**Hand-over after the visit to the substation operator**

They want a full-size, two-legged humanoid robot for upkeep and heavy handling in indoor switch halls. Aisles, doors and cabinets there are laid out for people, and two-person lifts are what injures their crew.

- **Handling:** 20 kg on each hand, 40 kg together, carried close to the body. It must also hold that load out at arm's length for a few seconds to set it down, standing or bent over. It has to reach round cabinet edges.
- **Tools:** theirs bolt to a face to ISO 9409-1-31.5-4-M5.
- **Size:** nominally 1,800 mm tall, to work at panels set for people. It passes a 900 x 2,000 mm doorway with its arms hanging. Target mass 95 kg.
- **Walking:** every step puts robot and load on one foot.
- **Energy:** 48 V batteries, two hours at 500 W on average. One person must be able to swap them with hand tools.
- **Safety:** an attendant follows with a mobile hoist rated at 180 kg, and the robot must be able to hang from it with its load. If power fails, the legs may sink into the slings, but trunk and arms must not let the load down. The attendant needs an emergency stop within reach from behind.
- **Surroundings:** dry, dusty, often unlit. It has to find its own way.

Volume is 50 a year, and works cost should stay under 70,000 euros each. We are a small machining firm: there is no budget for moulds or dies, and three fitters build everything.

---

## What 40 kg does to a body this size

Stature sets the links: thigh 375 mm, shin 460, upper arm 340, forearm 274, then 115 from wrist pitch to tool face. Shoulder to tool face is 729 mm.

A foot needs six axes to be placed freely. An arm needs seven, so that the elbow can move while the tool stays put. With three in the waist and two in the neck that makes 31. I size them for a robot of 106 kg, my estimate, plus 40 kg.

| Axis, worst case | Working | Needs, N m | Drive gives, rated / peak |
|---|---|---|---|
| Wrist pitch, tool level | 20 x 9.81 x 0.115 = 22.6, plus wrist | about 23.6 | 24 / 54 |
| Elbow, forearm level | 20 x 9.81 x 0.389 = 76, plus forearm | about 85 | 87 / 217 |
| Shoulder, arm straight out | 20 x 9.81 x 0.729 = 143, plus arm | about 181 | 87 / 204 |
| Waist pitch, load held close | 40 x 9.81 x 0.404 = 159, plus forearms | about 177 | 170 / 420 |
| Hip roll, on one foot | (102 x 0.13 + 22 x 0.26) x 9.81 | 186 | 130 / 380 |
| Knee, on one foot with shin 17° forward | 138 x 9.81 x 0.134 | 181 | 130 / 380 |
| Ankle pitch, on the toe | 146 x 9.81 x 0.135 | 193 | 124 / 324 |
| Ankle roll, on the sole's edge | 146 x 9.81 x 0.055 | 79 | 83 / 216 |

With the load's centre at the tool face, loads held for long stay within the rating, except at the waist, where the trunk must lean back a little. Shoulder pitch bears half the waist's 177 N m about an axis tilted by 12°: 88.5 x cos 12° = 86.6 of 87. That leaves it nothing in hand, and wrist and elbow have only 2%, so the arm's estimated weights must be checked on the scales. Steps, squats and reaching out use the peak.

## Choices that settle the layout

| Question | Taken | Rejected, and why |
|---|---|---|
| Joint drives | One module design in five diameters: 140, 116, 96, 66, 60 mm | The 140 everywhere: reducer and motor weigh 2.58 kg, times 31 is 80 kg of the 95 |
| Knee drive | 150 mm below the hip, with crank and parallel link | On the knee: 2.58 x (0.375² - 0.15²) = 0.30 kg m² more for each hip to swing |
| Ankle | Two drives in the shin, two rods to the heel | One drive per axis: 162 N m peak, against 193 needed on the toe |
| Torso | Two 4 mm plates 136 mm apart, joined by decks and braced side webs | One such plate, 232 wide: 40 kg at arm's length bends it with 286 N m, and 286 N m / 619 mm³ = 462 MPa, beyond 6061 |
| Covers | Powder-printed | Moulded: 20 different pieces would need 20 moulds, at 50 sets a year |

## Inside a joint module

Each module stacks a bought reducer with its own crossed roller bearing, a frameless motor, two encoders and the driver. Hip roll, hip pitch and knee use 63:1: 2.5 / 7.2 N m x 63 x 0.85 = 134 / 386 N m. At 400°/s the motor turns 4,200 rpm.

The legs may sink, so they get no brakes. Waist, shoulders, arm yaw and elbows do: 11 of 31 drives. A brake slips at 3.2 N m, or 1.6 in the elbow. Through the gears that holds 547 N m at waist roll and pitch, 320 at waist yaw, shoulders and arm yaw, and 192 at the elbow.

## Hips, knees and heels

The hip roll drives lie behind the hips, bolted to a 12 mm plate that is 32 mm deep over its ribs, because the body's weight stands ahead of it. A yaw drive stands ahead of each, and the pitch drive lies across under that. Hip pitch and waist pitch get a second bearing on the far side, a 6904 with 3.7 kN static capacity. I estimate 2.5 kN on it at the hip.

Knee crank and lever are both 62 mm, so the knee gets the drive's own torque. At either end of the 135° range the link's arm shrinks to 62 x cos 67.5° = 24 mm. Full torque there would pull 16 kN, so the controller must taper it to about 250 N m at both ends.

Both ankle drives push together for pitch and against each other for roll. Each foot stands on four load cells, which tell the controller where the weight is.

## Cables that must cross moving joints

The hollow shafts have a bore of 9.5 mm at most, with an encoder pin in it, so a 10 mm leg trunk can't pass. Power and CAN run outside instead, chained from drive to drive along each limb. Free loops of 380 mm at the waist, 390 at hip pitch and 260 at the knee hang between clamps and should bend no tighter than 3.5 diameters.

Two 630 Wh packs sit beside the belly. Two contactors in series feed the drives, and the stop button opens each through its own contact. A depth camera and a solid-state lidar look through the visor, since the halls are unlit.

## Pieces for a shop without moulds

| Pieces | Material | Process and what it asks |
|---|---|---|
| Pelvis plate, joint brackets, thigh plates, shin, waist deck | 7075-T6 | Milled; pockets open to the cutter, radii where plates meet |
| Torso front and back plates | 6061-T6 | Laser-cut flat; only dowel holes go to the mill |
| Yaw and top decks, webs, battery trays, foot plates | 6061-T6 | Milled from plate |
| Module housings, arm tubes, shoulder guards, thigh posts | 6061-T6 | Turned; housings and tubes then milled |
| Rotor shafts, knee axle, pins, ankle cross | 42CrMo4 | Turned; shaft flats and cross also milled |
| Covers, head shells, neck collar | PA12 | Powder-printed, mostly with a 2.5 mm wall and screw posts inside |
| Visor | Clear resin | Resin-printed, polished |

Reducers, motors, brakes, bearings, rod ends, batteries, computers and sensors are bought.

## Three fitters, one order

Modules are built and run on the bench. The pelvis takes the waist's roll and pitch drives; the torso frame, with the yaw drive, is let down onto them, and the legs follow, each from its hip roll drive down. The arms grow outward from the shoulder, with tube windows for mating plugs. The head and most covers come last. The second bearings and the waist cheek's dowels are pressed into loose plates, so that this force doesn't pass through a finished drive. At 50 a year the three have about a week for each robot and its 31 drives; whether that is enough isn't shown, and the hours have to be worked out.

For a battery swap, the pod cover and the pack have four screws each. The 3.1 kg pack hangs on two pins meanwhile.

## Check against the brief

| Target | Verdict |
|---|---|
| 40 kg held close | To be tested: with the trunk upright the waist needs about 177 N m against 170 rated, so it must lean back a little; wrist at about 23.6 of 24, and over its rating once the load's centre lies about 2 mm beyond the tool face. Every gripper reaches further, so on long carries the tool must slope 60° down, which allows (24 / 0.5 - 23.6) / 196 = 0.12 m, but the forearm only about 30°, to hold the load off the thighs (waist 40 x 9.81 x 0.373 + 18 = 164 of 170, each shoulder 82 x cos 12° = 80 of 87); room ahead of the thighs is to be tested |
| 40 kg at arm's length | Standing: torque within peak, shoulder 181 of 204, waist about 362 of 420, as long as the load's centre lies no more than 117 mm beyond the tool face; balance to be tested, since the body must lean back to keep its weight over the feet. Bent over: missed, an estimated 447 against 420 with the arms square to the trunk, and more with them level or the hips bent as well; the waist pitch drive and its brake must grow, to a torque worked out for level arms and the deepest lean of hips and waist together, which adds weight; balance is to be tested here too |
| Reach round cabinets | To be tested |
| Tool face | Met for bolting and centring: four M5 on 31.5 mm, 20 mm pilot, and a raised 40 mm collar, since the plate's own rim is 44 mm and a step cut into its 8 mm would thin the neck that carries the tool. The collar is 3 mm high, so a tool that fits over it may be recessed no deeper |
| 1,800 mm nominal | Met: about 1,789 with knees bent, 1,816 straight |
| Doorway 900 x 2,000 | Met: about 820 wide over the shoulder cable loops |
| 95 kg | Missed: trunk and head 35.0, limbs 2 x 35.4, about 106 kg, plus 1.4 of cables. There is no cheap cure: can the operator live with that, and with what the changes here add? |
| One foot with load | Torque met within peak: hip roll 186 and knee 181 of 380, ankle pitch 193 of 324. Missed by the sum: the hip roll drives' rating on a long loaded walk, where 186 N m for half the time counts as 186 / √2 = 132 against 130. The motor gives 134, so the reducer sets that limit, and a stronger one has to be worked out. Heat is to be tested, in the knees too, at 181 / √2 = 128. Missed: lasting strength of the hip brackets, an estimated 250 MPa at bolt holes. Pulsing at each step, that uses up the fatigue strength of 7075-T6 (125 / 160 + 125 / 570 = 1.0), so they must be thicker there; by how much has to be worked out, together with their screws and the room round the hip drives |
| Two hours at 500 W, 48 V | Met: 1,260 Wh for 1,000 |
| One-person battery swap | Missed: weight and screws are easy, but the cable has little slack for unplugging and must be made longer; where the spare length lies behind the tray, clear of the leg's trunk and without a tight bend, has to be worked out |
| Hoist, 180 kg | Met: 147 kg with load, which leaves 33 for what the changes add. Even if only two of the four M8 eyes bear, with slings 45° off upright, they allow about 2 x 95 = 190 kg |
| Load held without power | Shoulders and elbows: met, 204 of 320 and 108 of 192 N m with the load's centre 117 mm out. Waist: missed when bent over 40° with level arms and the load's centre 117 mm beyond the tool face, about 362 + (447 - 362 x cos 40°) + 40 x 9.81 x 0.117 = 578 N m against 547, and more where the hips bend too, until its pitch brake grows. Wrists and forearm roll: missed, they can turn until they meet their stops. All six drives need brakes, for which the wrists must grow longer, and the elbow has only 2 N m to spare for the weight |
| Stop from behind | Met: on the back, 1,296 mm up |
| Dust, unlit halls | To be tested; reducers are sealed, the torso is vented, and its slots need filters. Finding its own way: not shown; the lidar needs no light, but the software has to be proved in such a hall |
| 70,000 euros | Not costed, which must be done before release; shared modules, flat torso plates and no moulds serve it, six more brakes and a larger waist pitch drive don't |

Still unsettled: the motors' peak shear, 2 x 7.2 / (π x 0.076² x 0.020) = 40 kPa in the large one, is at the top of the usual band and needs the supplier's word. The controller must also keep limbs out of corners where they would touch, such as the ankles at full inward hip roll.

Open points, none of them in the model below yet:

- No release without them: wrist and forearm brakes, waist pitch drive and its brake, hip brackets, hip roll reducers, heat in hip roll and knee drives, the motor supplier's word, the operator's word on the weight, costing with the fitters' hours.
- May follow before delivery: battery cables, vent filters, proof of way-finding.

design.py (build123d, millimetres) builds the pieces and their assembly, and ends with product, the parts list, where each made piece names the folder of its shop programs. Its other words: bodies: what moves as one, the first standing still; joins: how the copies of a body hold; joints: a tree, each at 0 in the pose drawn; loops: pins that close a linkage; couples: gears, screws, belts and cables; cables: drawn only; order: each copy with the way it comes from, and how far; show: about six seconds of the product at work; yearly: how many are made in a year; spec: the ratings, loads, sizes and flows of such a product; drives: what moves each axis; tools: tool points with their payload; balances: it walks, flies, swims or balances; tolerances: datums, sizes and fits that matter, by piece. Part 1 of 6:

FILE: design.py
import math
from collections import defaultdict
from functools import cache
from typing import NamedTuple

from build123d import *


# ---------------------------------------------------------------- Skeleton
# The robot faces -y; its left side is +x.
TORSO_Y = -10                   # middle plane of waist, torso and arms
WAIST_Z = 1132
SHOULDER_X, SHOULDER_Z = 302, 1490
SHOULDER_TILT = 12              # the pitch axis rises outward
SHOULDER_REACH = 108            # pitch output face to roll axis
UPPER_ARM, FOREARM = 340, 274
ELBOW_AHEAD = 15
WRIST_DROP, FLANGE_DROP = 68, 47
NECK_AHEAD = 12
NECK_Z, NOD_Z = 1548, 1625      # neck yaw output face, neck pitch axis
HIP_X, HIP_Y, HIP_Z = 130, -28, 980
HIP_DROP = 85                   # roll axis to pitch axis
THIGH, SHIN = 375, 460

ARM_BACK, ARM_OUT = 3, 1
LEG_OUT, HIP_BEND, KNEE_BEND = 3, 10, 27
ANKLE_BEND = KNEE_BEND - HIP_BEND


def sin(degrees):
    return math.sin(math.radians(degrees))


def cos(degrees):
    return math.cos(math.radians(degrees))


def circle_of(d, count, first=0):
    """Points evenly spaced on a circle of diameter d."""
    return [(d / 2 * cos(first + k * 360 / count), d / 2 * sin(first + k * 360 / count)) for k in range(count)]


def both(points):
    """The points and their mirror images across the first coordinate."""
    return [(s * p[0], *p[1:]) for p in points for s in (1, -1)]


ANKLE_Z = HIP_Z - (HIP_DROP + THIGH * cos(HIP_BEND) + SHIN * cos(ANKLE_BEND)) * cos(LEG_OUT)

# ---------------------------------------------------------------- Fits and screws
LEAD_IN = 0.5                   # chamfer on pilots, seats and shaft ends
SLIP = 0.04                     # play of a pilot or a bonded seat, off the shaft
PRESS = 0.03                    # interference of a bush, a dowel or a hub
PIN_STRAIN = 0.003              # of a turned steel pin in aluminium: so much of its diameter
BEARING_FIT = 0.015             # interference of a ball bearing in its aluminium seat
JOURNAL_FIT = 0.008             # and on its journal
DOWEL, SMALL_DOWEL = 6, 4
PITCH = {2: 0.4, 2.5: 0.45, 3: 0.5, 4: 0.7, 5: 0.8, 6: 1, 8: 1.25, 10: 1.5}
CLEAR = {2: 2.4, 2.5: 2.9, 3: 3.4, 4: 4.5, 5: 5.5, 6: 6.6, 8: 9, 10: 11}
HEAD = {2: 3.8, 2.5: 4.5, 3: 5.5, 4: 7, 5: 8.5, 6: 10, 8: 13}
SINK = {2: 4.4, 2.5: 5.2, 3: 6.2, 4: 7.6, 5: 9.2, 6: 10.8, 8: 14, 10: 18.5}      # counterbores
LENGTHS = (4, 5, 6, 8, 10, 12, 14, 16, 18, 20, 22, 25, 30, 35, 40, 45, 50, 55, 60, 65, 70, 80)
BEARINGS = {"688": (8, 10.6, 16, 5), "6802": (15, 17.9, 24, 5), "6803": (17, 19.9, 26, 5), "6904": (20, 25.6, 37, 9)}   # bore, inner ring, outside, width


# ---------------------------------------------------------------- Joint modules, inside
# A module's output face is z = 0 and looks along +z; depths run back from it.
SHIELD, COVER_WALL, COVER_END = 3.5, 1.5, 2
BOARD, BOARD_D, BOARD_CIRCLE, BOARD_SCREW = 1.6, 66, 59, 2.5
BULKHEAD, BULKHEAD_WEB = 7, 3   # the housing's wall between reducer and motor, and what its recess leaves
ROTOR_WEB, ROTOR_HUB = 3, 1.5   # the aluminium carrier of a rotor's magnet ring
WALL_HOLE, WALL_PITCH = 5.2, 7  # blind holes lighten a barrel that stays round; the end shield shuts them
FLUTE, FLUTE_WALL, FLUTE_LAND = 16, 2.5, 15           # the other barrels are fluted: the cut's width, the wall left on the stator, degrees left each side of a tie bolt
SPARE_HOLE, SPARE_HOLES = 8.5, 3                      # lightening holes, so many between two bolts of a large module's case
BRAKE_SCREW, BRAKE_LEAD = 2.5, (14, 12)               # and where the brake's leads leave it
BRAKE_SOCKET, BRAKE_MOUTH = (14, -11), (3.3, 1)       # their side-entry socket, Molex Pico-Lock; its mouth from its middle and from the board
CASE_BACK = 1.5                 # the reducer's case stands back from its output
SPIGOT_HIGH, HOUSING_SPIGOT, NOSE = 3, 4, 12.5        # and the rotor shaft's reach into the reducer
SHAFT_SEAL, CORD = 3, 1         # width of the rotor shaft's seal; the O-ring under the reducer
WASHER_GAP, WASHER_SQUEEZE = 1, 0.3                   # behind the floating rotor bearing
SNAP_THICK, SNAP_WIDE, SNAP_SLOT, SNAP_DEEP, SNAP_LAND = 0.5, 1.5, 0.6, 0.4, 2       # the fixed bearing's flat retaining rings and their grooves; the bearing's depth in its seat
PLUG_WALL, PLUG_GAP = 0.8, 1    # the motor plug's hood over its socket, and its distance from the board
MAGNET_HIGH = 2
SOCKET = (29, 7)                # two XT30 2+2 sockets, for power and CAN, side by side
SOCKET_PINS, SOCKET_HOLE = (11.5, 6.5), 1.9           # plus and minus, from the middle
SOCKET_PROUD = 9                # with their angled plugs
TRUNK_SOCKET = (62, 18, 12)     # of a large module: two trunk sockets with a branch socket between them, all open to the side
TRUNK_X, TRUNK_PITCH, TRUNK_HOLE, TRUNK_Y, BRANCH_PITCH = 19.5, 11, 4.6, -33.5, 5


class Brake(NamedTuple):
    name: str
    d: float
    length: float
    circle: float
    slip: float                 # N m at which its hub slips
    grams: tuple                # of body and disc


class Module(NamedTuple):
    name: str
    d: float                    # over the reducer's case
    gear: float                 # reducer length
    race: float                 # of which the output bearing takes so much
    shoulder: float             # the face by which it is mounted
    barrel: float
    bolts: int                  # through the case, and as many on the output
    case_circle: float
    case_screw: float
    out_d: float
    out_circle: float
    out_screw: float
    spigot: float
    spline: float               # pitch diameter of the gear
    stator: float
    air_gap: float              # diameter between stator and rotor
    yoke: float                 # bore of the rotor's magnet ring
    stack: float
    coil: float                 # height of the end turns
    bearing: str
    tie_circle: float
    tie: float
    rib: float                  # end shield to driver board
    headroom: float             # driver board to cover
    board_d: float = BOARD_D
    board_circle: float = BOARD_CIRCLE
    board_screw: float = BOARD_SCREW
    pin: float = 4              # output encoder pin
    socket_y: float = -20
    plug_y: float = 27.5        # the motor's plug
    plug: tuple = (3.3, 1.9, 8)                       # its pitch, the board's holes for its socket, and its height
    lead: tuple = (4, 8.5)      # the sleeve round the motor's leads, and the width of their slot
    pad: tuple = (38, 7, 18, 3.5)                     # thermal pad over the transistors: length, width, y, free thickness
    brake: Brake = None
    recess: tuple = (BULKHEAD - BULKHEAD_WEB, 2)      # for the end turns, in the housing and in the end shield
    fluted: bool = False

    @property
    def necked(self):
        """A long-cup reducer is mounted by its own flange, and its neck runs on through the ring."""
        return self.shoulder < self.gear

    @property
    def bulkhead(self):
        return self.gear + BULKHEAD

    @property
    def iron(self):
        return self.bulkhead - self.recess[0] + 1 + self.coil

    @property
    def back(self):
        return self.iron + self.stack + self.coil + 2 - self.recess[1]

    @property
    def hub(self):
        """Depths between which the rotor sits on its shaft; the magnet ring overhangs the bearings."""
        return self.iron + self.recess[0], self.iron + self.stack - self.recess[1]

    @property
    def board(self):
        return self.back + SHIELD + self.rib

    @property
    def length(self):
        return self.board + BOARD + self.headroom + COVER_END

    @property
    def pilot(self):
        """The barrel as turned, to slide into its ring."""
        return round(0.9985 * self.barrel, 2)

    @property
    def journal(self):
        return BEARINGS[self.bearing][0]

    @property
    def sink(self):
        """Depth of the counterbores in the case."""
        return max(self.case_screw, 5)

    @property
    def micro(self):
        """It takes a bought drive board."""
        return self.board_d < BOARD_D

    @property
    def stop_pin(self):
        return self.case_screw + 1


BRAKE, ELBOW_BRAKE = Brake("Brake", 48, 10, 42, 3.2, (105, 18)), Brake("Elbow brake", 44, 9, 37, 1.6, (85, 12))
MICRO = {"board_d": 33, "board_circle": 27, "board_screw": 2, "pin": 3, "socket_y": -7.5, "plug_y": 13.5, "plug": (2, 1, 5), "lead": (2.5, 5.5)}
LARGE = Module("Large", 140, 36, 16, 43, 116, 8, 128, 6, 104, 76, 6, 40, 92, 100, 76, 66, 20, 3.5, "6803", 107, 3, 8, 3.9, 96, 89, socket_y=-39, plug_y=40, plug=(6, 3, 10.5), lead=(6, 11.5), pad=(68, 10, 21, 2))
MEDIUM = Module("Medium", 116, 52, 16, 43, 94, 6, 105, 5, 84, 68, 6, 32, 64, 78, 57, 49, 18, 3.5, "6802", 85, 3, 17, 3.9, brake=BRAKE, fluted=True)
SMALL = Module("Small", 96, 30, 13, 36, 79, 6, 87, 4, 72, 54, 5, 26, 63, 63, 45, 37, 24, 3, "6802", 70, 3, 10, 3.9)
WRIST = Module("Wrist", 66, 45, 12, 36, 53.5, 8, 59.5, 3, 46, 34, 4, 16, 42, 41, 30, 24, 18, 2.5, "688", 47, 2, 7, 2.9, **MICRO, recess=(3.5, 2.5))
MINI = Module("Mini", 60, 22, 9, 27, 46, 4, 53, 3, 40, 30, 4, 16, 32, 35, 24, 18, 8, 2.5, "688", 39.5, 2, 7, 2.9, **MICRO, recess=(2, 0))
WAIST_DRIVE, ELBOW = MEDIUM._replace(name="Waist", gear=40, shoulder=44), SMALL._replace(name="Elbow", gear=52, race=16, shoulder=40, rib=17, brake=ELBOW_BRAKE, fluted=True)
MODULES, STOPPED = (LARGE, MEDIUM, WAIST_DRIVE, SMALL, ELBOW, WRIST, MINI), (SMALL, WRIST, MINI)
SHARED = {WAIST_DRIVE: (MEDIUM, ("end shield", "rear cover", "idler cover", "rotor shaft", "stator", "rotor")), ELBOW: (SMALL, ("stator", "rotor"))}       # what a module takes from another
IDLER_GAP, IDLER = 14, "6904"   # room for the plugs behind a module that carries a second bearing
IDLER_BOSS, IDLER_ROOT = 3, 2.5                       # its cover's end is so much thicker; the cone at the foot of the bearing's stub

# ---------------------------------------------------------------- Links
PLATE, THIN_PLATE, SIDE_PLATE, MINI_PLATE = 12, 10, 8, 6
ROOT, SMALL_ROOT = 9, 6         # radii where two plates of a bracket meet

# End stops of the joints that have no brake and would otherwise wind up their cables: a pin in the reducer's case between two noses on the link
WRIST_RANGE, FOREARM_RANGE, HIP_YAW_RANGE, NECK_RANGE = 45, 90, 40, 60      # degrees each way
STOP_PAST, STOP_NOSE = 4, 3.5

# Pelvis and waist, behind their covers
ROLL_FACE_Y = 80                # output faces of the hip roll modules
PELVIS_Y = ROLL_FACE_Y + LARGE.shoulder
WAIST_REACH = PELVIS_Y - WAIST_DRIVE.shoulder - TORSO_Y       # from the waist's centre back to its roll output
PELVIS_RING, PELVIS_RISE = 71, 6                      # round each hip roll module; it is so much wider on top, under the rib
KEEL_THICK, KEEL_Z, KEEL_HIGH, KEEL_NOSE = 12, 1010, 44, -104
KEEL_WINDOWS = [(-95, -53, 17, 7), (-45, 10, 7, 7), (20, 98, 7, 16)]       # from and to in y, and the metal left under and over each
KEEL_SCREWS = [(0, KEEL_Z + 15), (0, KEEL_Z), (0, KEEL_Z - 15)]
PELVIS_DEEP, PELVIS_FLOOR = 32, 5                     # over the ribs that run from each hip's ring to the waist's, and the floor between them
PELVIS_RIBS = [(12, 86, 8), (50, 44, 8), (50, -10), (125, -10), (125, 90), (70, 146)]       # heights from the hip roll axes
PELVIS_POCKET, PELVIS_WINDOW = [(36, 74), (60, 50), (92, 76), (58, 112)], [(12, -22), (47, -22), (47, 40), (12, 76)]
PELVIS_CLAMPS, PELVIS_PILLAR = both([(61, 78)]), 11   # each on a pillar in the pocket, which carries no load
PELVIS_POSTS = [(-92, KEEL_Z - 22), (-60, KEEL_Z - 22)]
IMU_SIZE, IMU_Y, IMU_SCREWS = (16, 44, 12), 40, [(0, -17), (0, 17)]
WAIST_HALF = (WAIST_DRIVE.length + IDLER_GAP) / 2
DECK_TOP, DECK_FRONT, DECK_BACK = 72, 61, 44          # from the waist's centre
DECK_SCREWS = [(y, DECK_TOP - PLATE / 2) for y in (-36, -12, 12, 36)]
DECK_DOWELS = both([(24, DECK_TOP - PLATE / 2)])      # they take the pitch torque from the driven cheek
APRON_THICK, APRON_EYE, APRON_SCREWS = 4, -5, [(x, DECK_TOP - PLATE / 2) for x in (-30, 0, 30)]
HUB_CAP_D, HUB_CAP_THICK, HUB_CAP_SCREWS = 50, 3, circle_of(43, 6)

# Torso frame (x and y from the torso's middle, z from the floor)
TORSO_HALF, TORSO_SHEET = 68, 4
YAW_Z = WAIST_Z + DECK_TOP
YAW_DECK_Z, YAW_DECK_HALF = YAW_Z + MEDIUM.shoulder, 120
TOP_DECK_Z, TOP_DECK_HALF, TOP_DECK_THICK = NECK_Z - MINI.shoulder, 112, 10
YAW_DECK_SCREWS = both([(x, YAW_DECK_Z + PLATE / 2) for x in (25, 58, 90)])
TOP_DECK_SCREWS = both([(x, TOP_DECK_Z - 5.5) for x in (35, 95)])
TOP_POSTS = {"front": both([(85, -48)]), "back": both([(85, 48)])}
COLLAR_SCREWS, NECK_WAY = both([(41, 0)]), (-15, 31, 15, 45)       # from the neck's axis; the way for its cables
MOUNT_THICK, MOUNT_TOP, MOUNT_SCREWS, MOUNT_DOWELS, EYE_Y = 14, 84, (-22, -2, 18, 38), (-12, 28), 37
FLANGE_D, FLANGE_LIP, FLANGE_WALL, FLANGE_PILOT = 134, 6, 1.5, 2.5
WEB_X, WEB_THICK, WEB_BOTTOM, WEB_TOP, WEB_BAR, WEB_EDGE = 104, 10, 1262, 1388, 6, 7       # a braced web on each side joins the two plates into a box
WEB_SCREWS = both([(WEB_X + WEB_THICK / 2, z) for z in (WEB_BOTTOM + WEB_EDGE, (WEB_BOTTOM + WEB_TOP) / 2, WEB_TOP - WEB_EDGE)])
PACK_X, PACK_Y, PACK_WIDE, PACK_HALF, PACK_BOTTOM, PACK_TOP, PACK_KNEE = YAW_DECK_HALF + 6, 28, 62, 112, 1196, 1346, 1283
TRAY_THICK, TRAY_HALF, TRAY_SCREWS = PACK_X - YAW_DECK_HALF, 48, [(y, YAW_DECK_Z + PLATE / 2) for y in (-28, 0, 28)]       # y from the pack's middle
PACK_GAP = 37.5                 # three tiers of 18650 cells lie end to end, 18 places in each; screws and pins go into the two 10 mm gaps between them
PACK_SCREWS, POD_SCREWS = both([(PACK_GAP, 1212), (PACK_GAP, 1270)]), both([(PACK_GAP, 1240), (PACK_GAP, 1318)])
PACK_PINS, PACK_PIN_LENGTH = both([(PACK_GAP, 1232)]), 20    # the pack hangs on them while its screws are out
CHARGE_D, CHARGE_X = 18, PACK_X + PACK_WIDE / 2        # the charging socket under each pack; it and the plug take the two places without a cell
PACK_PLUG_Z = 1220              # its plug looks inward, through the tray
POD_CREASE = 3                  # the ridge down the middle of a pod's flank
COMPUTER_Z, COMPUTER_SCREWS = 1420, both([(37.5, -37.5), (37.5, 37.5)])
POWER_BOARD, POWER_Z, POWER_LIFT, POWER_SCREWS = (120, 130), 1420, 7, both([(55, -60), (55, 60), (22, 26)])
OUTLETS = {"left battery": (-34, -58), "right battery": (34, -58), "stop button": (0, -59), "pack stud": (-16, -43), "middle stud": (0, -43), "bus stud": (16, -43), "power switch": (-36, -34),
           "left coil": (-54, -42), "right coil": (54, -42), "left leg": (-52, -19), "right leg": (52, -19), "left arm": (-44, 2), "right arm": (44, 2), "waist": (-44, 17), "neck": (44, 17),
           "dump": (0, 14), "signals": (0, 25), "computers": (-16.8, 57), "left fan": (-36, 57), "right fan": (36, 57)}       # sockets and studs on the power board
FAN, FAN_THICK, FAN_X, FAN_Z, FAN_SCREWS = 60, 15, 92, 1466, both([(25, -25), (25, 25)])
CONTACTOR_X, CONTACTOR_Z, CONTACTOR_SCREWS = 62, 1300, [(0, -27), (0, 27)]
CHEST_POSTS, BELLY_POSTS, BACK_POSTS = both([(WEB_X - 3, 1362)]), both([(88, 1232), (88, 1300)]), both([(100, 1236)])       # the chest screws' tips pass inside the webs
STOP_Z, SWITCH_Z, PANEL = 1296, 1258, 5               # stop button and power switch, in a thicker panel of the back cover
ARM_CLAMP_Y, LEG_CLAMP = 30, (23, 1209)               # on top of each side web; inside each battery tray, ahead of the pack's middle


class Unit(NamedTuple):
    """A bought box on a base with two screws, its length along x."""
    length: float
    wide: float
    high: float
    screw: float

    @property
    def screws(self):
        return both([(self.length / 2 - self.screw - 0.5, 0)])


UNIT_BASE = 3
PACK_SWITCH, PACK_SWITCH_X, PACK_SWITCH_Z = Unit(52, 30, 14, 4), 68, 1290           # upright, inside the front plate
DUMP, DUMP_Z = Unit(150, 40, 22, 4), 1341
DUMP_FUSE, DUMP_FUSE_Z = Unit(64, 18, 14, 4), 1276                # outside the back plate
XT90, XT90_HIGH, XT90_PLUG, XT90_PITCH, XT90_HOLE = (21, 10), 16, 15, 11, 4.6       # an upright socket on the power board, and how far its plug stands out of it
XT90_TURNS = {"left battery": 0, "right battery": 180, "left leg": 90, "right leg": 90}
FUSE, AMPLIFIER = Unit(34, 12, 10, 3), Unit(50, 24, 9, 3)

# Arm
STEM_HIGH, STEM_THICK = 65, 22
SHOULDER_FACE = STEM_THICK / 2 + MEDIUM.shoulder      # the roll output lies so far ahead of the arm's axis
ARM_YAW_DROP, LEVER_THICK, LEVER_ROOT, LEVER_POCKET = 112, 16, 18, 8
LEVER_GROOVE, LEVER_GROOVE_DEEP, LEVER_GROOVE_SPAN = 12, 7.5, 110      # under the foot's rim, outside the yaw output, so many degrees either side of the back
CAP_D, CAP_SCREWS = 72, circle_of(50, 3, -90)
ELBOW_TOP, ELBOW_D, ELBOW_BORE = 62, 104, ELBOW.d + 1
ELBOW_FACE = PLATE / 2 + ELBOW.shoulder
ELBOW_HALF = ELBOW_FACE - 2
ELBOW_CAP_HIGH, ELBOW_CAP_SPIGOT, ELBOW_CAP_SCREWS = 22, 12, (-15, 15, 180)       # its screws, in degrees round the barrel from the front
ELBOW_SCREWS, ELBOW_DOWELS = both([(24, -18), (24, 18)]), both([(32, 0)])
ELBOW_POCKET, ELBOW_POCKET_STEPS = (17, 42), [(-8, 9), (24, 15)]       # in the barrel's top, under the tube: half width and back; each step's front and depth
SMALL_FACE = PLATE / 2 + SMALL.shoulder               # a small module's output, from the middle of its ring
FOREARM_DROP, WRIST_TOP = 95, 45
TUBE_FLOOR, FLOOR_HOLE, TUBE_WINDOW, TUBE_CABLES = 8, 42, 46, 20      # the window through which the plugs are reached; its cables' height over the tube's end
HATCH_THICK, HATCH_SPAN, HATCH_SCREWS, HATCH_SLOT = 2, 84, {MEDIUM: (75, 38), SMALL: (75,)}, 20        # its edges and its screws lie so many degrees either side of the window
GROMMET_WALL, GROMMET_LIP = 1.5, 2                    # the rubber that lines its slot
FOREARM_FUSE = 26               # ahead of the tube's axis; the floor is tapped for either arm
RING_FACE = 4                   # the shoulder of a neck or wrist pitch module, from the middle of its link
MINI_FACE, WRIST_FACE = RING_FACE + MINI.shoulder, RING_FACE + WRIST.shoulder
WRIST_AHEAD = 45
TOOL_THICK, TOOL_D, TOOL_CIRCLE, TOOL_PILOT = 8, 44, 31.5, 20
TOOL_COLLAR = (40 - SLIP / 2, 3)                      # diameter and height of the raised face, on which a tool may centre from outside

# Head frame, from the neck pitch axis
SHELF_Z, SHELF_FRONT, SHELF_BACK, SHELF_HALF = 38, 82, 40, 37
LIDAR, LIDAR_Y, LIDAR_SCREWS, SHELF_HOLE = (54, 40, 54), -79, both([(32, 7)]), (0, -10, 40)
CAMERA_Y, CAMERA_SCREWS = -74, both([(22.5, 0)])
HEAD_POSTS = {"front": both([(28, -51)]), "back": both([(28, 30)])}
CROWN_POSTS = HEAD_POSTS["front"] + HEAD_POSTS["back"]

# Leg
HIP_YAW_RISE, HIP_HORN = 30, 13
HIP_RING, HIP_RING_FRONT = 20, 16                     # depth of the hip roll bracket's ring behind the yaw axis, and at its front
HIP_RAMP, HIP_CORNER = 24, 24   # its run-out into the plate, and the radius of the bracket's outer corner
HIP_NECK = 42                   # half width of the hip yaw bracket's neck at its disc; from there it flares out to the ring's rim
HIP_RIB = (16, 13)              # half thickness and half width of the rib on the hip yaw bracket's neck
HIP_CLAMPS, CLAMP_SPACER = {"hip feed": (50, 40), "hip loop": (65, -6.5)}, 22       # on the inner side of its ring, each behind one of the hip pitch module's trunk plugs
HIP_HALF = (LARGE.length + IDLER_GAP) / 2
KNEE_DRIVE_DROP, KNEE_CRANK, KNEE_RANGE = 150, 62, 135     # the knee's drive and link
KNEE_LEVER = (KNEE_CRANK * cos(KNEE_RANGE / 2), -KNEE_CRANK * sin(KNEE_RANGE / 2))
CRANK_THICK, LINK_THICK, LINK_GAP, CLIP_ROOM = 14, 10, 1, 4.5
KNEE_FACE = HIP_HALF - CRANK_THICK - LINK_GAP - LINK_THICK - CLIP_ROOM
CLIP_GROOVE, CLIP_D, CLIP_THICK, CLIP_Z = 12, 23, 1.3, LINK_THICK + 0.2       # DIN 6799 12
KNEE_SCREWS = circle_of(LARGE.case_circle, 8)[2:7]
KNEE_DOWELS, KNEE_DOWEL_LENGTH = [circle_of(LARGE.case_circle, 1, a)[0] for a in (100, 260)], 50
ROD_NOTCH = (62, -222, 23)       # where the outer ankle rod comes to lie when the knee is shut
THIGH_CLAMP, KNEE_CLAMP, SHIN_CLAMP, SHIN_SPACER = (40, -225), (63, -143.5), (36, -70), 16
THIGH_CLAMP_TURN = 40           # it aims the knee's cable loop forward, into the room between the thigh plates
THIGH_POSTS, THIGH_POST_D = [(-36, -250), (-25, -308)], 18
THIGH_SCREWS = {"front": [(-34, -78), (-34, -226), (-4, -334)], "back": [(44, -84), (22, -220)]}
HORN_SCREW = (27, 0)            # holds the horn of the back cover, on the outer side
KNEE_AXLE, KNEE_JOURNAL, KNEE_BORE = 24, 20, 15
LINK_PIN, CRANK_PIN, SHIN_PIN, HEEL_PIN = 16, 25, 22, 16       # the link's journals, and the pressed shanks
CRANK_PIN_SUNK, CRANK_SCREW, CRANK_SCREW_SUNK, CRANK_THREAD = 4, 10, 6, 15      # a screw from behind draws the crank pin's foot into its seat
SHIN_HALF, SHIN_FRONT, FORK_HALF, FORK_DEEP = 20, 55, 12, 46
ANKLE_DRIVE_DROPS = (126, 226)
KNEECAP_SCREWS, SHIN_SCREWS = [(-31, -30), (-44, -74)], [(-42, -274), (0, -335), (0, -380)]
SHIN_WEB, SHIN_FUSE = 5, (-3, -305)
ANKLE_CRANK, ANKLE_CRANK_THICK, ANKLE_EYE, HEEL_EYE = 75, 8, 14, 14
STUD_D, STUD_SEAT, STUD_HEAD, STUD_PROUD = 16, 16, (19, 2), 0.5      # the stud for a rod end is pressed through the crank's eye from behind
ANKLE_SEATS = (14, 10)          # of the stepped pitch pin, in the two cheeks
ANKLE_PIN, BLOCK_Y, BLOCK_THICK, BLOCK_HALF, BLOCK_NOSE = 12, 30, 14, 11.5, 8
BALL_D, BALL_WIDE, BALL_COLLAR, ROD_D, ROD_END, ROD_BITE = 20, 17, 13, 10, 43, 15
ROD_THREAD, KEEPER, KEEPER_THREAD, KEEPER_WASHER = ROD_BITE + 10, 6, 10, 1.6          # a ball sits on a journal; a screw and a washer only keep it there
CRANK_BALL_X, HEEL_BALL_X = SMALL_FACE + ANKLE_CRANK_THICK + STUD_PROUD + BALL_WIDE / 2, 50
SOLE, SOLE_PLATE, FOOT_PLATE = 4, 4, 12
CELL_D, CELL_HIGH, CELL_PROUD, CELL_STUD, CELL_SCREW = 22, 8, 1, 8, 5        # the sole plate hangs on four load cells alone
CELL_POINTS = both([(28, -104), (21, 96)])
FOOT_TOP = SOLE + SOLE_PLATE + CELL_PROUD + FOOT_PLATE - ANKLE_Z             # from the ankle's centre
TOE_Y, TOE_R, HEEL_Y, HEEL_R = -80, 56, 88, 38
BLOCK_SCREWS = [(0, -56), (0, -38), (0, 38), (0, 62)]
BLOCK_DOWELS = both([(7, -47), (7, 50)])
TOE_SCREWS = both([(30, -78)])

# Cable diameters, and the clamps' band
TRUNK, BUS, SLIM, SIGNAL, LEAD = 10, 7, 4, 3, 2
CLAMP_WIDE, CLAMP_TAB = 9, 2

# ---------------------------------------------------------------- Covers
WALL, SEAM = 2.5, 0.6
POST_D, POST_GRIP, POST_SINK = 13, 4, 8.6             # the screw posts inside every cover


# ================================================================ Modelling helpers
def case_points(m):
    return circle_of(m.case_circle, m.bolts, 180 / m.bolts)


def face_points(m):
    """The holes in the front of a reducer's case: tapped, or plain for a stop pin."""
    return circle_of(m.case_circle, m.bolts)


def out_points(m):
    return circle_of(m.out_circle, m.bolts, 180 / m.bolts if m.bolts % 4 == 0 else 0)


def dowel_points(m):
    """On the output of a waist drive."""
    return circle_of(m.out_circle, 2, 30)


def pressed(d):
    return d + round(PIN_STRAIN * d, 2)


def tie_points(m):
    return circle_of(m.tie_circle, 3, 90)


def board_points(m):
    return both([p for angle in (-25, 55) for p in circle_of(m.board_circle, 1, angle)]) if m is LARGE else circle_of(m.board_circle, 3, -90)


def plug_pins(m):
    """(x, y, hole) on the driver board: the motor's three phases, then its thermistor."""
    pitch, hole, _ = m.plug
    return [(k * pitch, m.plug_y, hole) for k in (-1, 0, 1)] + both([(1.3, m.plug_y + round(0.6 * pitch + 1, 1), 0.8)])


def pillar_d(m):
    return m.board_d - m.board_circle - 0.6


def lead_slot(m):
    """The motor's leads come through the end shield between two pillars: the slot's circle, and the angles of the pillar next to the plug and of the slot's two ends."""
    first, last = (125, 205) if m is LARGE else (150, 270)
    clear = round(math.degrees((m.lead[1] + pillar_d(m) + 2) / m.board_circle))
    return coil_room(m) - m.lead[1], first, first + clear, last - clear


def section_of(corners):
    """Half section of a round piece from (diameter, z) or (diameter, z, chamfer) corners."""
    points = []
    for before, here, after in zip(corners[-1:] + corners[:-1], corners, corners[1:] + corners[:1]):
        p = Vector(here[0] / 2, here[1])
        points += [p + (Vector(q[0] / 2, q[1]) - p).normalized() * here[2] for q in (before, after)] if len(here) > 2 else [p]
    return Plane.XZ * Face(Wire.make_polygon(points))


def outline_of(*discs):
    """The taut outline round (x, y, radius) discs that are listed anticlockwise; a negative radius makes a hollow."""
    touches = []
    for (x0, y0, r0), (x1, y1, r1) in zip(discs, discs[1:] + discs[:1]):
        out = math.degrees(math.atan2(y1 - y0, x1 - x0) - math.acos((r0 - r1) / math.hypot(x1 - x0, y1 - y0)))
        touches.append((Vector(x0 + r0 * cos(out), y0 + r0 * sin(out)), Vector(x1 + r1 * cos(out), y1 + r1 * sin(out))))
    edges = []
    for (a, b), (c, _) in zip(touches, touches[1:] + touches[:1]):
        edges.append(Edge.make_line(a, b))
        if (c - b).length > 1e-4:
            edges.append(Edge.make_tangent_arc(b, b - a, c))
    return Face(Wire(edges))


def rounded_of(corners, radius):
    """A polygon with its corners rounded; a third number gives a corner a radius of its own."""
    ends = []
    for before, here, after in zip(corners[-1:] + corners[:-1], corners, corners[1:] + corners[:1]):
        p = Vector(*here[:2])
        u, v = ((Vector(*q[:2]) - p).normalized() for q in (before, after))
        back = (here[2] if len(here) > 2 else radius) / math.tan(math.radians(u.get_angle(v)) / 2)
        ends.append((p + u * back, p + v * back, -u))
    edges = []
    for (a, b, way), (c, _, _) in zip(ends, ends[1:] + ends[:1]):
        if (b - a).length > 1e-6:
            edges.append(Edge.make_tangent_arc(a, way, b))
        if (c - b).length > 1e-6:
            edges.append(Edge.make_line(b, c))
    return Face(Wire(edges))


def slab(face, plane, start, end):
    """The outline on a plane, extruded from one height over it to another."""
    return Solid.extrude(plane.offset(start) * face, plane.z_dir * (end - start))


def spun(corners):
    return Solid.revolve(section_of(corners), 360, Axis.Z)


def at_points(plane, points, tool):
    return [tool.moved(plane.location * Pos(*p)) for p in points]


def bores(plane, points, d, depth, lead=0):
    """Holes that enter at the plane and run against its normal, with a lead-in at the mouth."""
    mouth = [(d + 2 * lead, 0), (d, -lead)] if lead else [(d, 0)]
    return at_points(plane, points, spun([(0, 0), *mouth, (d, -depth), (0, -depth)]))


def clearances(plane, points, screw, depth, sunk=0):
    """Clearance holes, counterbored so deep."""
    mouth = [(SINK[screw], 0), (SINK[screw], -sunk), (CLEAR[screw], -sunk)] if sunk else [(CLEAR[screw], 0)]
    return at_points(plane, points, spun([(0, 0), *mouth, (CLEAR[screw], -depth), (0, -depth)]))


def thread_depth(screw):
    return 2 * screw + 2


def taps(plane, points, screw, depth=None):
    """Blind tapped holes, drilled three pitches deeper than the thread."""
    depth, core = depth or thread_depth(screw), round((screw - PITCH[screw]) * 20) / 20
    floor = depth + 3 * PITCH[screw]
    return at_points(plane, points, spun([(0, 0), (screw, 0), (screw, -depth), (core, -depth), (core, -floor), (0, -floor - core / 2 / math.tan(math.radians(59)))]))


def facing(way, at, x_dir=None):
    """The plane that looks along a signed axis ("+X") and cuts that axis at a coordinate; on it, points are (y, z), (x, z) or (x, y), the first one reversed on -X, +Y and -Z."""
    normal = Vector(*[(way[1] == a) * (1 if way[0] == "+" else -1) for a in "XYZ"])
    across = x_dir or {"+X": (0, 1, 0), "-X": (0, -1, 0), "+Y": (-1, 0, 0), "-Y": (1, 0, 0), "+Z": (1, 0, 0), "-Z": (-1, 0, 0)}[way]
    return Plane(Vector(*[(way[1] == a) * at for a in "XYZ"]), x_dir=across, z_dir=normal)


SIDE, FRONT, PLAN = facing("+X", 0), facing("-Y", 0), Plane.XY


def whole(half):
    """A symmetric outline from its right half, which is listed upward."""
    return half + [(-p[0], *p[1:]) for p in reversed(half)]


def oblong(x0, y0, x1, y1, radius=0):
    return rounded_of([(x0, y0), (x1, y0), (x1, y1), (x0, y1)], radius)


def necked(radius, half, length, hollow=ROOT):
    """A disc round the origin with a parallel neck that runs down to -length."""
    waist = math.sqrt((radius + hollow) ** 2 - (half + hollow) ** 2) + 0.01
    return outline_of((half, -length, 0), (half + hollow, -waist, -hollow), (0, 0, radius), (-half - hollow, -waist, -hollow), (-half, -length, 0))


def neck_of(half, start, end):
    """For outline_of: a parallel neck that runs down from -start to -end."""
    return [(-half - ROOT, -start, -ROOT), (-half, -end, 0), (half, -end, 0), (half + ROOT, -start, -ROOT)]


def root_of(corner, u, v, radius=ROOT):
    """The fillet in a right-angled inside corner that opens along u and v."""
    p, u, v = Vector(*corner), Vector(*u) * radius, Vector(*v) * radius
    return Face(Wire([Edge.make_line(p, p + u), Edge.make_tangent_arc(p + u, -u, p + v), Edge.make_line(p + v, p)]))


def seat(plane, point, d, thick):
    """A through bore for a pilot or a bush, with a lead-in at both ends."""
    return at_points(plane, [point], spun([(0, 0), (d + 2 * LEAD_IN, 0), (d, -LEAD_IN), (d, LEAD_IN - thick), (d + 2 * LEAD_IN, -thick), (0, -thick)]))


def shifted(points, x=0, y=0):
    return [(u + x, v + y) for u, v in points]


def cut(tools):
    add(tools, mode=Mode.SUBTRACT)


def horn_holes(m, plane, thick, sunk=0):
    """Pilot bore and screw holes of a plate that lies on a module's output; the plane is that output face."""
    return seat(plane.offset(thick), (0, 0), m.spigot, thick) + clearances(plane.offset(thick), out_points(m), m.out_screw, thick, sunk)


def dowel_seats(plane, points, deep, d=DOWEL):
    return bores(plane, points, round(0.995 * d, 2), deep, LEAD_IN)


def dowel_ways(plane, points, deep, d=DOWEL, play=SLIP / 2):
    """Reamed to slide over the dowels."""
    return bores(plane, points, d + play, deep, LEAD_IN)


def stop_rim(m, reach):
    """For outline_of: a horn's rim from nose to nose. The stop pin stands toward +y, and meets a nose a little past the reach."""
    way, rim = m.case_circle / 2, m.out_d / 2
    nose = reach + STOP_PAST + 2 * math.degrees(math.asin((STOP_NOSE + m.stop_pin / 2) / m.case_circle))
    out, apart = rim + SMALL_ROOT + 0.02, STOP_NOSE + SMALL_ROOT + 0.02
    hollow = nose - math.degrees(math.acos((way ** 2 + out ** 2 - apart ** 2) / (2 * way * out)))
    half = [(way * sin(nose), way * cos(nose), STOP_NOSE), (out * sin(hollow), out * cos(hollow), -SMALL_ROOT)]
    return [*half, (0, 0, rim), *whole(half)[2:]]


def ring_holes(m, plane, thick, at=(0, 0)):
    """Pilot bore and tapped holes of a ring that carries a module by its shoulder; the plane is that shoulder."""
    return seat(plane, at, m.barrel, thick) + bores(plane, shifted(case_points(m), *at), m.case_screw, thick)


# ================================================================ Standard parts
@cache
def make_cap_screw(d, length):
    """ISO 4762."""
    key = {2: 1.5, 2.5: 2, 3: 2.5, 4: 3, 5: 4, 6: 5, 8: 6}[d]
    with BuildPart() as part:
        revolve(section_of([(0, -length), (d, -length), (d, 0), (HEAD[d], 0), (HEAD[d], d, 0.1 * d), (0, d)]), Axis.Z)
        with BuildSketch(Plane.XY.offset(d)):
            RegularPolygon(key / 2, 6, major_radius=False)
        extrude(amount=-0.55 * d, mode=Mode.SUBTRACT)
    return part.part


@cache
def make_button_screw(d, length):
    """ISO 7380."""
    head = (1.9 if d < 6 else 1.75) * d
    with BuildPart() as part:
        revolve(section_of([(0, -length), (d, -length), (d, 0), (head, 0), (head, 0.08 * d), (1.5 * d, 0.35 * d), (0.8 * d, 0.55 * d), (0, 0.55 * d)]), Axis.Z)
        with BuildSketch(Plane.XY.offset(0.55 * d)):
            RegularPolygon(0.32 * d, 6, major_radius=False)
        extrude(amount=-0.35 * d, mode=Mode.SUBTRACT)
    return part.part


@cache
def make_sleeve(outside, bore, length):
    """A plain round part standing on z = 0: bush, pin, magnet."""
    with BuildPart() as part:
        revolve(section_of([(bore, 0), (outside, 0), (outside, length), (bore, length)]), Axis.Z)
    return part.part


def ball_track(d, width):
    """The line on which the rings of a deep-groove bearing part: its balls hold them together along the axis."""
    return [(d, 0), (d, 0.4 * width), (d + 0.2 * width, 0.5 * width), (d, 0.6 * width), (d, width)]


@cache
def make_inner_ring(number):
    bore, ring, _, width = BEARINGS[number]
    with BuildPart() as part:
        revolve(section_of([(bore, 0), *ball_track(ring, width), (bore, width)]), Axis.Z)
    return part.part


@cache
def make_outer_ring(number):
    _, ring, outside, width = BEARINGS[number]
    with BuildPart() as part:
        revolve(section_of([(outside, 0), *ball_track(ring + 0.1, width), (outside, width)]), Axis.Z)
    return part.part


@cache
def make_o_ring(bore):
    with BuildPart() as part:
        Torus((bore + CORD) / 2, CORD / 2)
    return part.part


@cache
def make_wave_washer(outside):
    """Three waves, standing on z = 0."""
    thick = 0.2
    swing = (WASHER_GAP + WASHER_SQUEEZE - thick) / 2
    rims = [Edge.make_spline([Vector(x, y, swing * (1 - cos(45 * k))) for k, (x, y) in enumerate(circle_of(d, 24))], periodic=True, parameters=list(range(25))) for d in (outside - 3.5, outside - 0.4)]
    with BuildPart() as part:
        add(Solid.extrude(Face.make_surface_from_curves(*rims), (0, 0, thick)))
    return part.part


# ================================================================ Joint module: bought parts
SEAL_WIDE, SEAL_HIGH = 2.5, 3
OUT_THREAD = {4: 8, 5: 11, 6: 14}
DOWEL_DEEP, WAIST_DOWEL_LENGTH = 13, 20


def roller_line(m, d):
    """The vee in which the crossed rollers run."""
    middle, half = -(CASE_BACK + SEAL_HIGH + m.race) / 2, (m.race - CASE_BACK - SEAL_HIGH) / 2 - 1
    return [(d, middle + half), (d + 2 * half, middle), (d, middle - half)]


def ribbed(d, top, bottom):
    """A case's outside with cooling grooves."""
    return [c for z in range(math.floor(top) - 3, math.ceil(bottom) + 2, -4) for c in ((d, z), (d - 1, z), (d - 1, z - 1), (d, z - 1))]


@cache
def make_bearing_outer(m):
    """Outer ring of the reducer's crossed roller bearing: the front of its case."""
    seal = m.out_d + 2 * SEAL_WIDE
    with BuildPart() as part:
        revolve(section_of([(seal, -CASE_BACK), (seal, -CASE_BACK - SEAL_HIGH), (m.out_d + 0.1, -CASE_BACK - SEAL_HIGH), *roller_line(m, m.out_d + 0.1), (m.out_d + 0.1, -m.race), (m.d, -m.race), (m.d, -CASE_BACK, LEAD_IN)]), Axis.Z)
        cut(clearances(facing("+Z", -CASE_BACK), case_points(m), m.case_screw, m.race, m.sink))
        cut(bores(facing("+Z", -CASE_BACK), face_points(m), m.stop_pin - PRESS / 2 if m in STOPPED else m.case_screw, m.race))
        if m is LARGE:
            cut(bores(facing("+Z", -CASE_BACK), [(z, -y) for y, z in KNEE_DOWELS], DOWEL + SLIP, DOWEL_DEEP))
    return part.part


@cache
def make_bearing_inner(m, dowelled):
    """Inner ring of the crossed roller bearing, which is the output flange."""
    with BuildPart() as part:
        revolve(section_of([(0, SPIGOT_HIGH), (m.spigot - SLIP, SPIGOT_HIGH, LEAD_IN), (m.spigot - SLIP, 0), (m.out_d, 0, LEAD_IN), *roller_line(m, m.out_d), (m.out_d, -m.race), (0, -m.race)]), Axis.Z)
        cut(bores(Plane.XY, out_points(m), m.out_screw, OUT_THREAD[m.out_screw]))
        cut(bores(facing("-Z", -m.race), [(0, 0)], m.pin - PRESS / 2, m.race - pin_start(m), 0.3))
        if dowelled:
            cut(bores(Plane.XY, dowel_points(m), DOWEL + SLIP, DOWEL_DEEP))
    return part.part


@cache
def make_lip_seal(m):
    with BuildPart() as part:
        top, seat = -CASE_BACK, m.out_d + 2 * SEAL_WIDE
        revolve(section_of([(m.out_d, top), (seat, top), (seat, top - SEAL_HIGH), (seat - 2, top - SEAL_HIGH), (seat - 2, top - 1), (m.out_d, top - 2)]), Axis.Z)
    return part.part

@cache
def make_gear_ring(m):
    """Circular spline, or the pin ring of the cycloidal reducer: the back of the case."""
    teeth, rebate = -m.gear + 0.35 * m.gear // 1, [(m.spline + 2.7 * CORD, -m.gear), (m.spline + 2.7 * CORD, 0.8 * CORD - m.gear), (m.spline, 0.8 * CORD - m.gear)]
    flange, neck = min(m.gear, m.shoulder), [(m.pilot, -m.shoulder), (m.pilot, -m.gear, LEAD_IN)] * m.necked
    with BuildPart() as part:
        revolve(section_of([(m.out_d + 2, -m.race), (m.d, -m.race), *ribbed(m.d, -m.race, -flange), (m.d, -flange), *neck, *rebate, (m.spline, teeth), (m.out_d + 2, teeth)]), Axis.Z)
        cut(clearances(facing("+Z", -m.race), case_points(m), m.case_screw, m.gear))
        cut(bores(facing("-Z", -m.gear), tie_points(m), m.tie, tie_thread(m)))
    return part.part


def tie_thread(m):
    return 3 * m.tie + 1


def generator_d(m, cycloidal):
    return 0.5 * m.spline if cycloidal else m.spline - 2


@cache
def make_gear_cup(m, cycloidal):
    """Flexspline, or the two cycloid discs on their carrier."""
    inside, end = generator_d(m, cycloidal) + 0.1, -nose(m)[1]
    with BuildPart() as part:
        revolve(section_of([(m.journal, -m.race), (m.spline - 0.2, -m.race), (m.spline - 0.2, end), (inside, end), (inside, -m.race - 1.5), (m.journal, -m.race - 1.5)]), Axis.Z)
    return part.part


def nose(m):
    """Depths between which the rotor shaft reaches into the reducer."""
    back = m.gear - HOUSING_SPIGOT - 0.5
    return max(m.race + v_ring_wide(m), back - NOSE), back


def flats(m, top, bottom, play=0):
    """What lies beyond the two flats by which a rotor shaft drives its reducer and its brake."""
    return [slab(oblong(s * (m.journal - 2 - play) / 2, -5, s * m.journal, 5), PLAN, bottom, top) for s in (1, -1)]


def keys(m, top, bottom):
    """The two flats in the bore of a hub."""
    return [key & spun([(0, top), (m.journal, top), (m.journal, bottom), (0, bottom)]) for key in flats(m, top, bottom)]


@cache
def make_gear_input(m, cycloidal):
    """Wave generator, or the double eccentric; it slides onto the shaft's flats."""
    front, back, d = nose(m)[0] + 1, nose(m)[1], generator_d(m, cycloidal)
    with BuildPart() as part:
        revolve(section_of([(m.journal - 1, -front), (d, -front), (d, -back), (m.journal - 1, -back)]), Axis.Z)
        add(keys(m, -front, -back))
    return part.part


def seal_bore(m):
    return BEARINGS[m.bearing][2] - (4 if m.micro else 3)


@cache
def make_shaft_seal(m):
    """Its lip looks up, toward the grease."""
    outside = seal_bore(m) + PRESS
    with BuildPart() as part:
        revolve(section_of([(m.journal + 1, 0), (outside, 0), (outside, SHAFT_SEAL), (outside - 1.4, SHAFT_SEAL), (outside - 1.4, 0.8), (m.journal + 1.6, 0.8), (m.journal + 1, SHAFT_SEAL - 0.4), (m.journal, SHAFT_SEAL - 0.8)]), Axis.Z)
    return part.part


def v_ring_wide(m):
    return m.pin / 2 + 1


@cache
def make_v_ring(m):
    """It grips the encoder pin and shuts the hollow shaft against the grease; its lip lies on z = 0."""
    wide, lip = v_ring_wide(m), 2 * m.pin
    with BuildPart() as part:
        revolve(section_of([(m.pin, wide), (lip - 1, wide), (lip - 1, wide / 2), (m.pin + 1.2, wide / 2), (lip, 0.3), (lip, 0), (lip - 0.8, 0), (m.pin, wide / 2 - 0.3)]), Axis.Z)
    return part.part


@cache
def make_stator(m):
    top, bottom, turns = -m.iron, -m.iron - m.stack, m.stator - 5
    with BuildPart() as part:
        revolve(section_of([(m.air_gap + 0.5, top), (m.air_gap + 2, top), (m.air_gap + 2, top + m.coil, 0.8), (turns, top + m.coil, 0.8), (turns, top), (m.stator - SLIP, top), (m.stator - SLIP, bottom),
                            (turns, bottom), (turns, bottom - m.coil, 0.8), (m.air_gap + 2, bottom - m.coil, 0.8), (m.air_gap + 2, bottom), (m.air_gap + 0.5, bottom)]), Axis.Z)
    return part.part


def hub_d(m):
    return m.journal + 5


@cache
def make_rotor(m):
    """Magnets on a steel ring, with a web and a hub."""
    (front, back), hub, outside = m.hub, hub_d(m) + 2 * ROTOR_HUB, m.air_gap - 0.5
    top, bottom, web = -m.iron, -m.iron - m.stack, (ROTOR_WEB - front - back) / 2
    with BuildPart() as part:
        revolve(section_of([(hub_d(m), -front), (hub, -front), (hub, web), (m.yoke, web), (m.yoke, top), (outside, top), (outside, bottom), (m.yoke, bottom),
                            (m.yoke, web - ROTOR_WEB), (hub, web - ROTOR_WEB), (hub, -back), (hub_d(m), -back)]), Axis.Z)
    return part.part


def brake_star(b):
    """Its diameter, and the heights of its two faces."""
    return b.circle - 7, 3 - b.length, 1.1 - b.length


@cache
def make_brake_body(b):
    """Solenoid, spring and pin of the brake; it hangs under z = 0."""
    star, top, bottom = brake_star(b)
    with BuildPart() as part:
        revolve(section_of([(19, 0), (b.d, 0), (b.d, -b.length), (19, -b.length), (19, bottom - 0.1), (star + 1, bottom - 0.1), (star + 1, top + 0.1), (19, top + 0.1)]), Axis.Z)
        cut(clearances(facing("-Z", -b.length), circle_of(b.circle, 2), BRAKE_SCREW, b.length, BRAKE_SCREW))
    return part.part


@cache
def make_brake_disc(b):
    """The star that the pin catches, on its slip hub."""
    (star, top, bottom), bore, end = brake_star(b), MEDIUM.journal - 1, -BRAKE.length
    with BuildPart() as part:
        revolve(section_of([(bore, -1), (18, -1), (18, top), (star, top), (star, bottom), (18, bottom), (18, end), (bore, end)]), Axis.Z)
        add(keys(MEDIUM, -1, end))
    return part.part


RING_SEAT, RING_GRIP, RING_GAP = 6.5, 2, 2            # the shoulder of the rotor's optical code disc from the board, and its seat on the shaft; the magnet's and a micro drive's disc's distance from the board
SENSOR_HIGH, SENSOR_GAP = 1, 0.75                     # the AEDR-8710 that reads the disc on a driver board, and its working gap


def ring_bore(m):
    return 6 if m.micro else 12


def disc_gap(m):
    return RING_GAP if m.micro else SENSOR_HIGH + SENSOR_GAP


def make_code_disc(m):
    return make_sleeve(ring_bore(m) + 8, ring_bore(m), RING_SEAT - disc_gap(m))


def pin_length(m):
    """The output encoder's pin is pressed three diameters deep or more into the output flange."""
    return 5 * math.floor((m.board - RING_GAP - MAGNET_HIGH + SPIGOT_HIGH - 1) / 5)


def pin_start(m):
    return m.board - RING_GAP - MAGNET_HIGH - pin_length(m)


def socket_size(m):
    return TRUNK_SOCKET if m is LARGE else (17 if m.micro else SOCKET[0], SOCKET[1], m.headroom + COVER_END + SOCKET_PROUD)


@cache
def make_bus_socket(m):
    """The sockets by which power and CAN come in and go on, with their plugs; it stands on z = 0."""
    wide, deep, high = socket_size(m)
    with BuildPart() as part:
        extrude(oblong(-wide / 2, -deep / 2, wide / 2, deep / 2, 2), high, dir=(0, 0, 1))
    return part.part


def socket_outline(m, grow=0):
    """Round the motor's five contacts; the cut corner is the key."""
    pitch, hole, _ = m.plug
    x, near, far = pitch + hole / 2 + 0.7 + grow, m.plug_y - hole / 2 - 0.7 - grow, plug_pins(m)[-1][1] + 0.8 + grow
    return rounded_of([(-x, near), (x, near), (x, far - 1.5), (x - 1.5, far), (-x, far)], 0)


def plug_outline(m, grow=0):
    box, far = socket_outline(m, PLUG_WALL + grow).bounding_box(), plug_pins(m)[-1][1] + m.lead[0] / 2 + 0.4 + grow
    return oblong(box.min.X, box.min.Y, box.max.X, far, 0.6 + grow)


@cache
def make_motor_socket(m):
    """It is soldered into the driver board, whose underside is z = 0."""
    with BuildPart() as part:
        extrude(socket_outline(m), 0.7 * m.plug[2], dir=(0, 0, 1))
        for x, y, hole in plug_pins(m):
            add(at_points(PLAN, [(x, y)], spun([(0, 0), (hole - 0.2, 0), (hole - 0.2, -BOARD - 0.5, 0.1), (0, -BOARD - 0.5)])))
    return part.part


@cache
def make_motor_plug(m):
    """It is crimped to the stator's leads, which leave it by its end, and latches over the socket."""
    with BuildPart() as part:
        add(slab(plug_outline(m), PLAN, PLUG_GAP, m.plug[2]))
        cut([slab(socket_outline(m, 0.05), PLAN, 0, 0.7 * m.plug[2])])
    return part.part


@cache
def make_retaining_ring(groove, inward):
    """Its rim lies on the floor of a groove of that diameter. The one for a bore has a gap that lets it close."""
    gap = 10 * SNAP_DEEP if inward else SNAP_WIDE
    with BuildPart() as part:
        add(make_sleeve(*sorted((groove, groove + 2 * SNAP_WIDE * (-1 if inward else 1)), reverse=True), SNAP_THICK))
        cut([slab(oblong(0, -gap / 2, groove, gap / 2), PLAN, 0, SNAP_THICK)])
    return part.part


def board_holes(m):
    top = facing("+Z", BOARD)
    return bores(top, board_points(m), m.board_screw + 0.2, BOARD) + [hole for x, y, d in plug_pins(m) for hole in bores(top, [(x, y)], d, BOARD)]


@cache
def make_micro_drive():
    with BuildPart() as part:
        Cylinder(MINI.board_d / 2, BOARD, align=(Align.CENTER, Align.CENTER, Align.MIN))
        with Locations((0, 3, BOARD)):
            Box(14, 9, 2, align=(Align.CENTER, Align.CENTER, Align.MIN))
        cut(board_holes(MINI))
    return part.part


@cache
def make_thermal_pad(m):
    """As cut, before the cover squeezes it onto the transistors; it hangs under z = 0."""
    length, wide, _, thick = m.pad
    with BuildPart() as part:
        Box(length, wide, thick, align=(Align.CENTER, Align.CENTER, Align.MAX))
    return part.part


# ================================================================ Joint module: made parts
def front_bearing(m):
    """Height of its back. A lip and a retaining ring hold its outer ring, a collar and another retaining ring its inner one."""
    return SNAP_LAND - m.bulkhead


def housing_groove(m):
    """(diameter, from, to)"""
    return BEARINGS[m.bearing][2] + 2 * SNAP_DEEP, front_bearing(m) - SNAP_SLOT, front_bearing(m)


def shaft_groove(m):
    front = front_bearing(m) + BEARINGS[m.bearing][3]
    return m.journal - 2 * SNAP_DEEP, front, front + SNAP_SLOT


def groove(d, low, high, mouth):
    """It is open toward the diameter of its mouth."""
    return [spun([(d, low), (mouth, low), (mouth, high), (d, high)])]


def housing_section(m):
    _, _, outside, width = BEARINGS[m.bearing]
    seat, lip, spigot, front = outside - BEARING_FIT, seal_bore(m), m.spline - SLIP, HOUSING_SPIGOT - m.gear
    flange = [(m.pilot, -m.gear, LEAD_IN)] if m.necked else [(m.d, -m.gear, LEAD_IN), (m.d, -m.shoulder, LEAD_IN), (m.pilot, -m.shoulder)]
    ledge = [(coil_room(m), -m.iron), (coil_room(m), -m.bulkhead)] * (m.iron > m.bulkhead)
    return [(lip, front, 0.3), (spigot, front, LEAD_IN), (spigot, -m.gear), *flange, (m.pilot, -m.back, LEAD_IN), (m.stator, -m.back, LEAD_IN), (m.stator, -m.iron), *ledge,
            (seat, -m.bulkhead, LEAD_IN), (seat, front_bearing(m) + width), (lip, front_bearing(m) + width)]


def coil_room(m):
    return m.stator - 3


def bearing_boss(m):
    return BEARINGS[m.bearing][2] + (4 if m.micro else 6)


def between(points, count):
    """Of evenly spaced points, those that lie between the places of so many bolts."""
    return [p for k, p in enumerate(points) if k % (len(points) // count)]


def wall_points(m):
    circle = (m.barrel + m.stator) / 2
    return between(circle_of(circle, 3 * math.floor(math.pi * circle / WALL_PITCH / 3), 90), 3)


def spare_points(first):
    """On a large module's case circle, whose first bolt stands at that angle."""
    return between(circle_of(LARGE.case_circle, LARGE.bolts * (SPARE_HOLES + 1), first), LARGE.bolts)


@cache
def make_housing(m):
    boss, floor, rim = bearing_boss(m), m.bulkhead - m.recess[0], facing("-Z", -m.back)
    with BuildPart() as part:
        revolve(section_of(housing_section(m)), Axis.Z)
        cut(groove(*housing_groove(m), 0) + clearances(facing("+Z", -m.gear), tie_points(m), m.tie, m.back))
        if not m.necked:
            cut(clearances(facing("+Z", -m.gear), case_points(m), m.case_screw, m.shoulder - m.gear))
        cut(groove(boss, -m.back, -floor, coil_room(m)))
        if not m.micro:
            cut(groove(boss, -m.gear, 0, m.spline - 5))
        if m.fluted:
            with BuildSketch(rim):
                for tie in range(90, 360, 120):
                    SlotArc(Edge.make_three_point_arc(*(circle_of(m.stator + 2 * FLUTE_WALL + FLUTE, 1, tie + angle)[0] for angle in (FLUTE_LAND, 60, 120 - FLUTE_LAND))), FLUTE)
            extrude(amount=max(m.shoulder + PLATE, floor) - m.back, mode=Mode.SUBTRACT)
        elif not m.micro:
            cut(bores(rim, wall_points(m), WALL_HOLE, m.back - floor))
        if m is LARGE:
            cut(bores(facing("+Z", -m.gear), spare_points(180 / m.bolts), SPARE_HOLE, m.shoulder - m.gear))
    return part.part


def rear_bearing(m):
    """Height of its front. Its outer ring slides in the end shield, against a wave washer."""
    return 4 - m.back
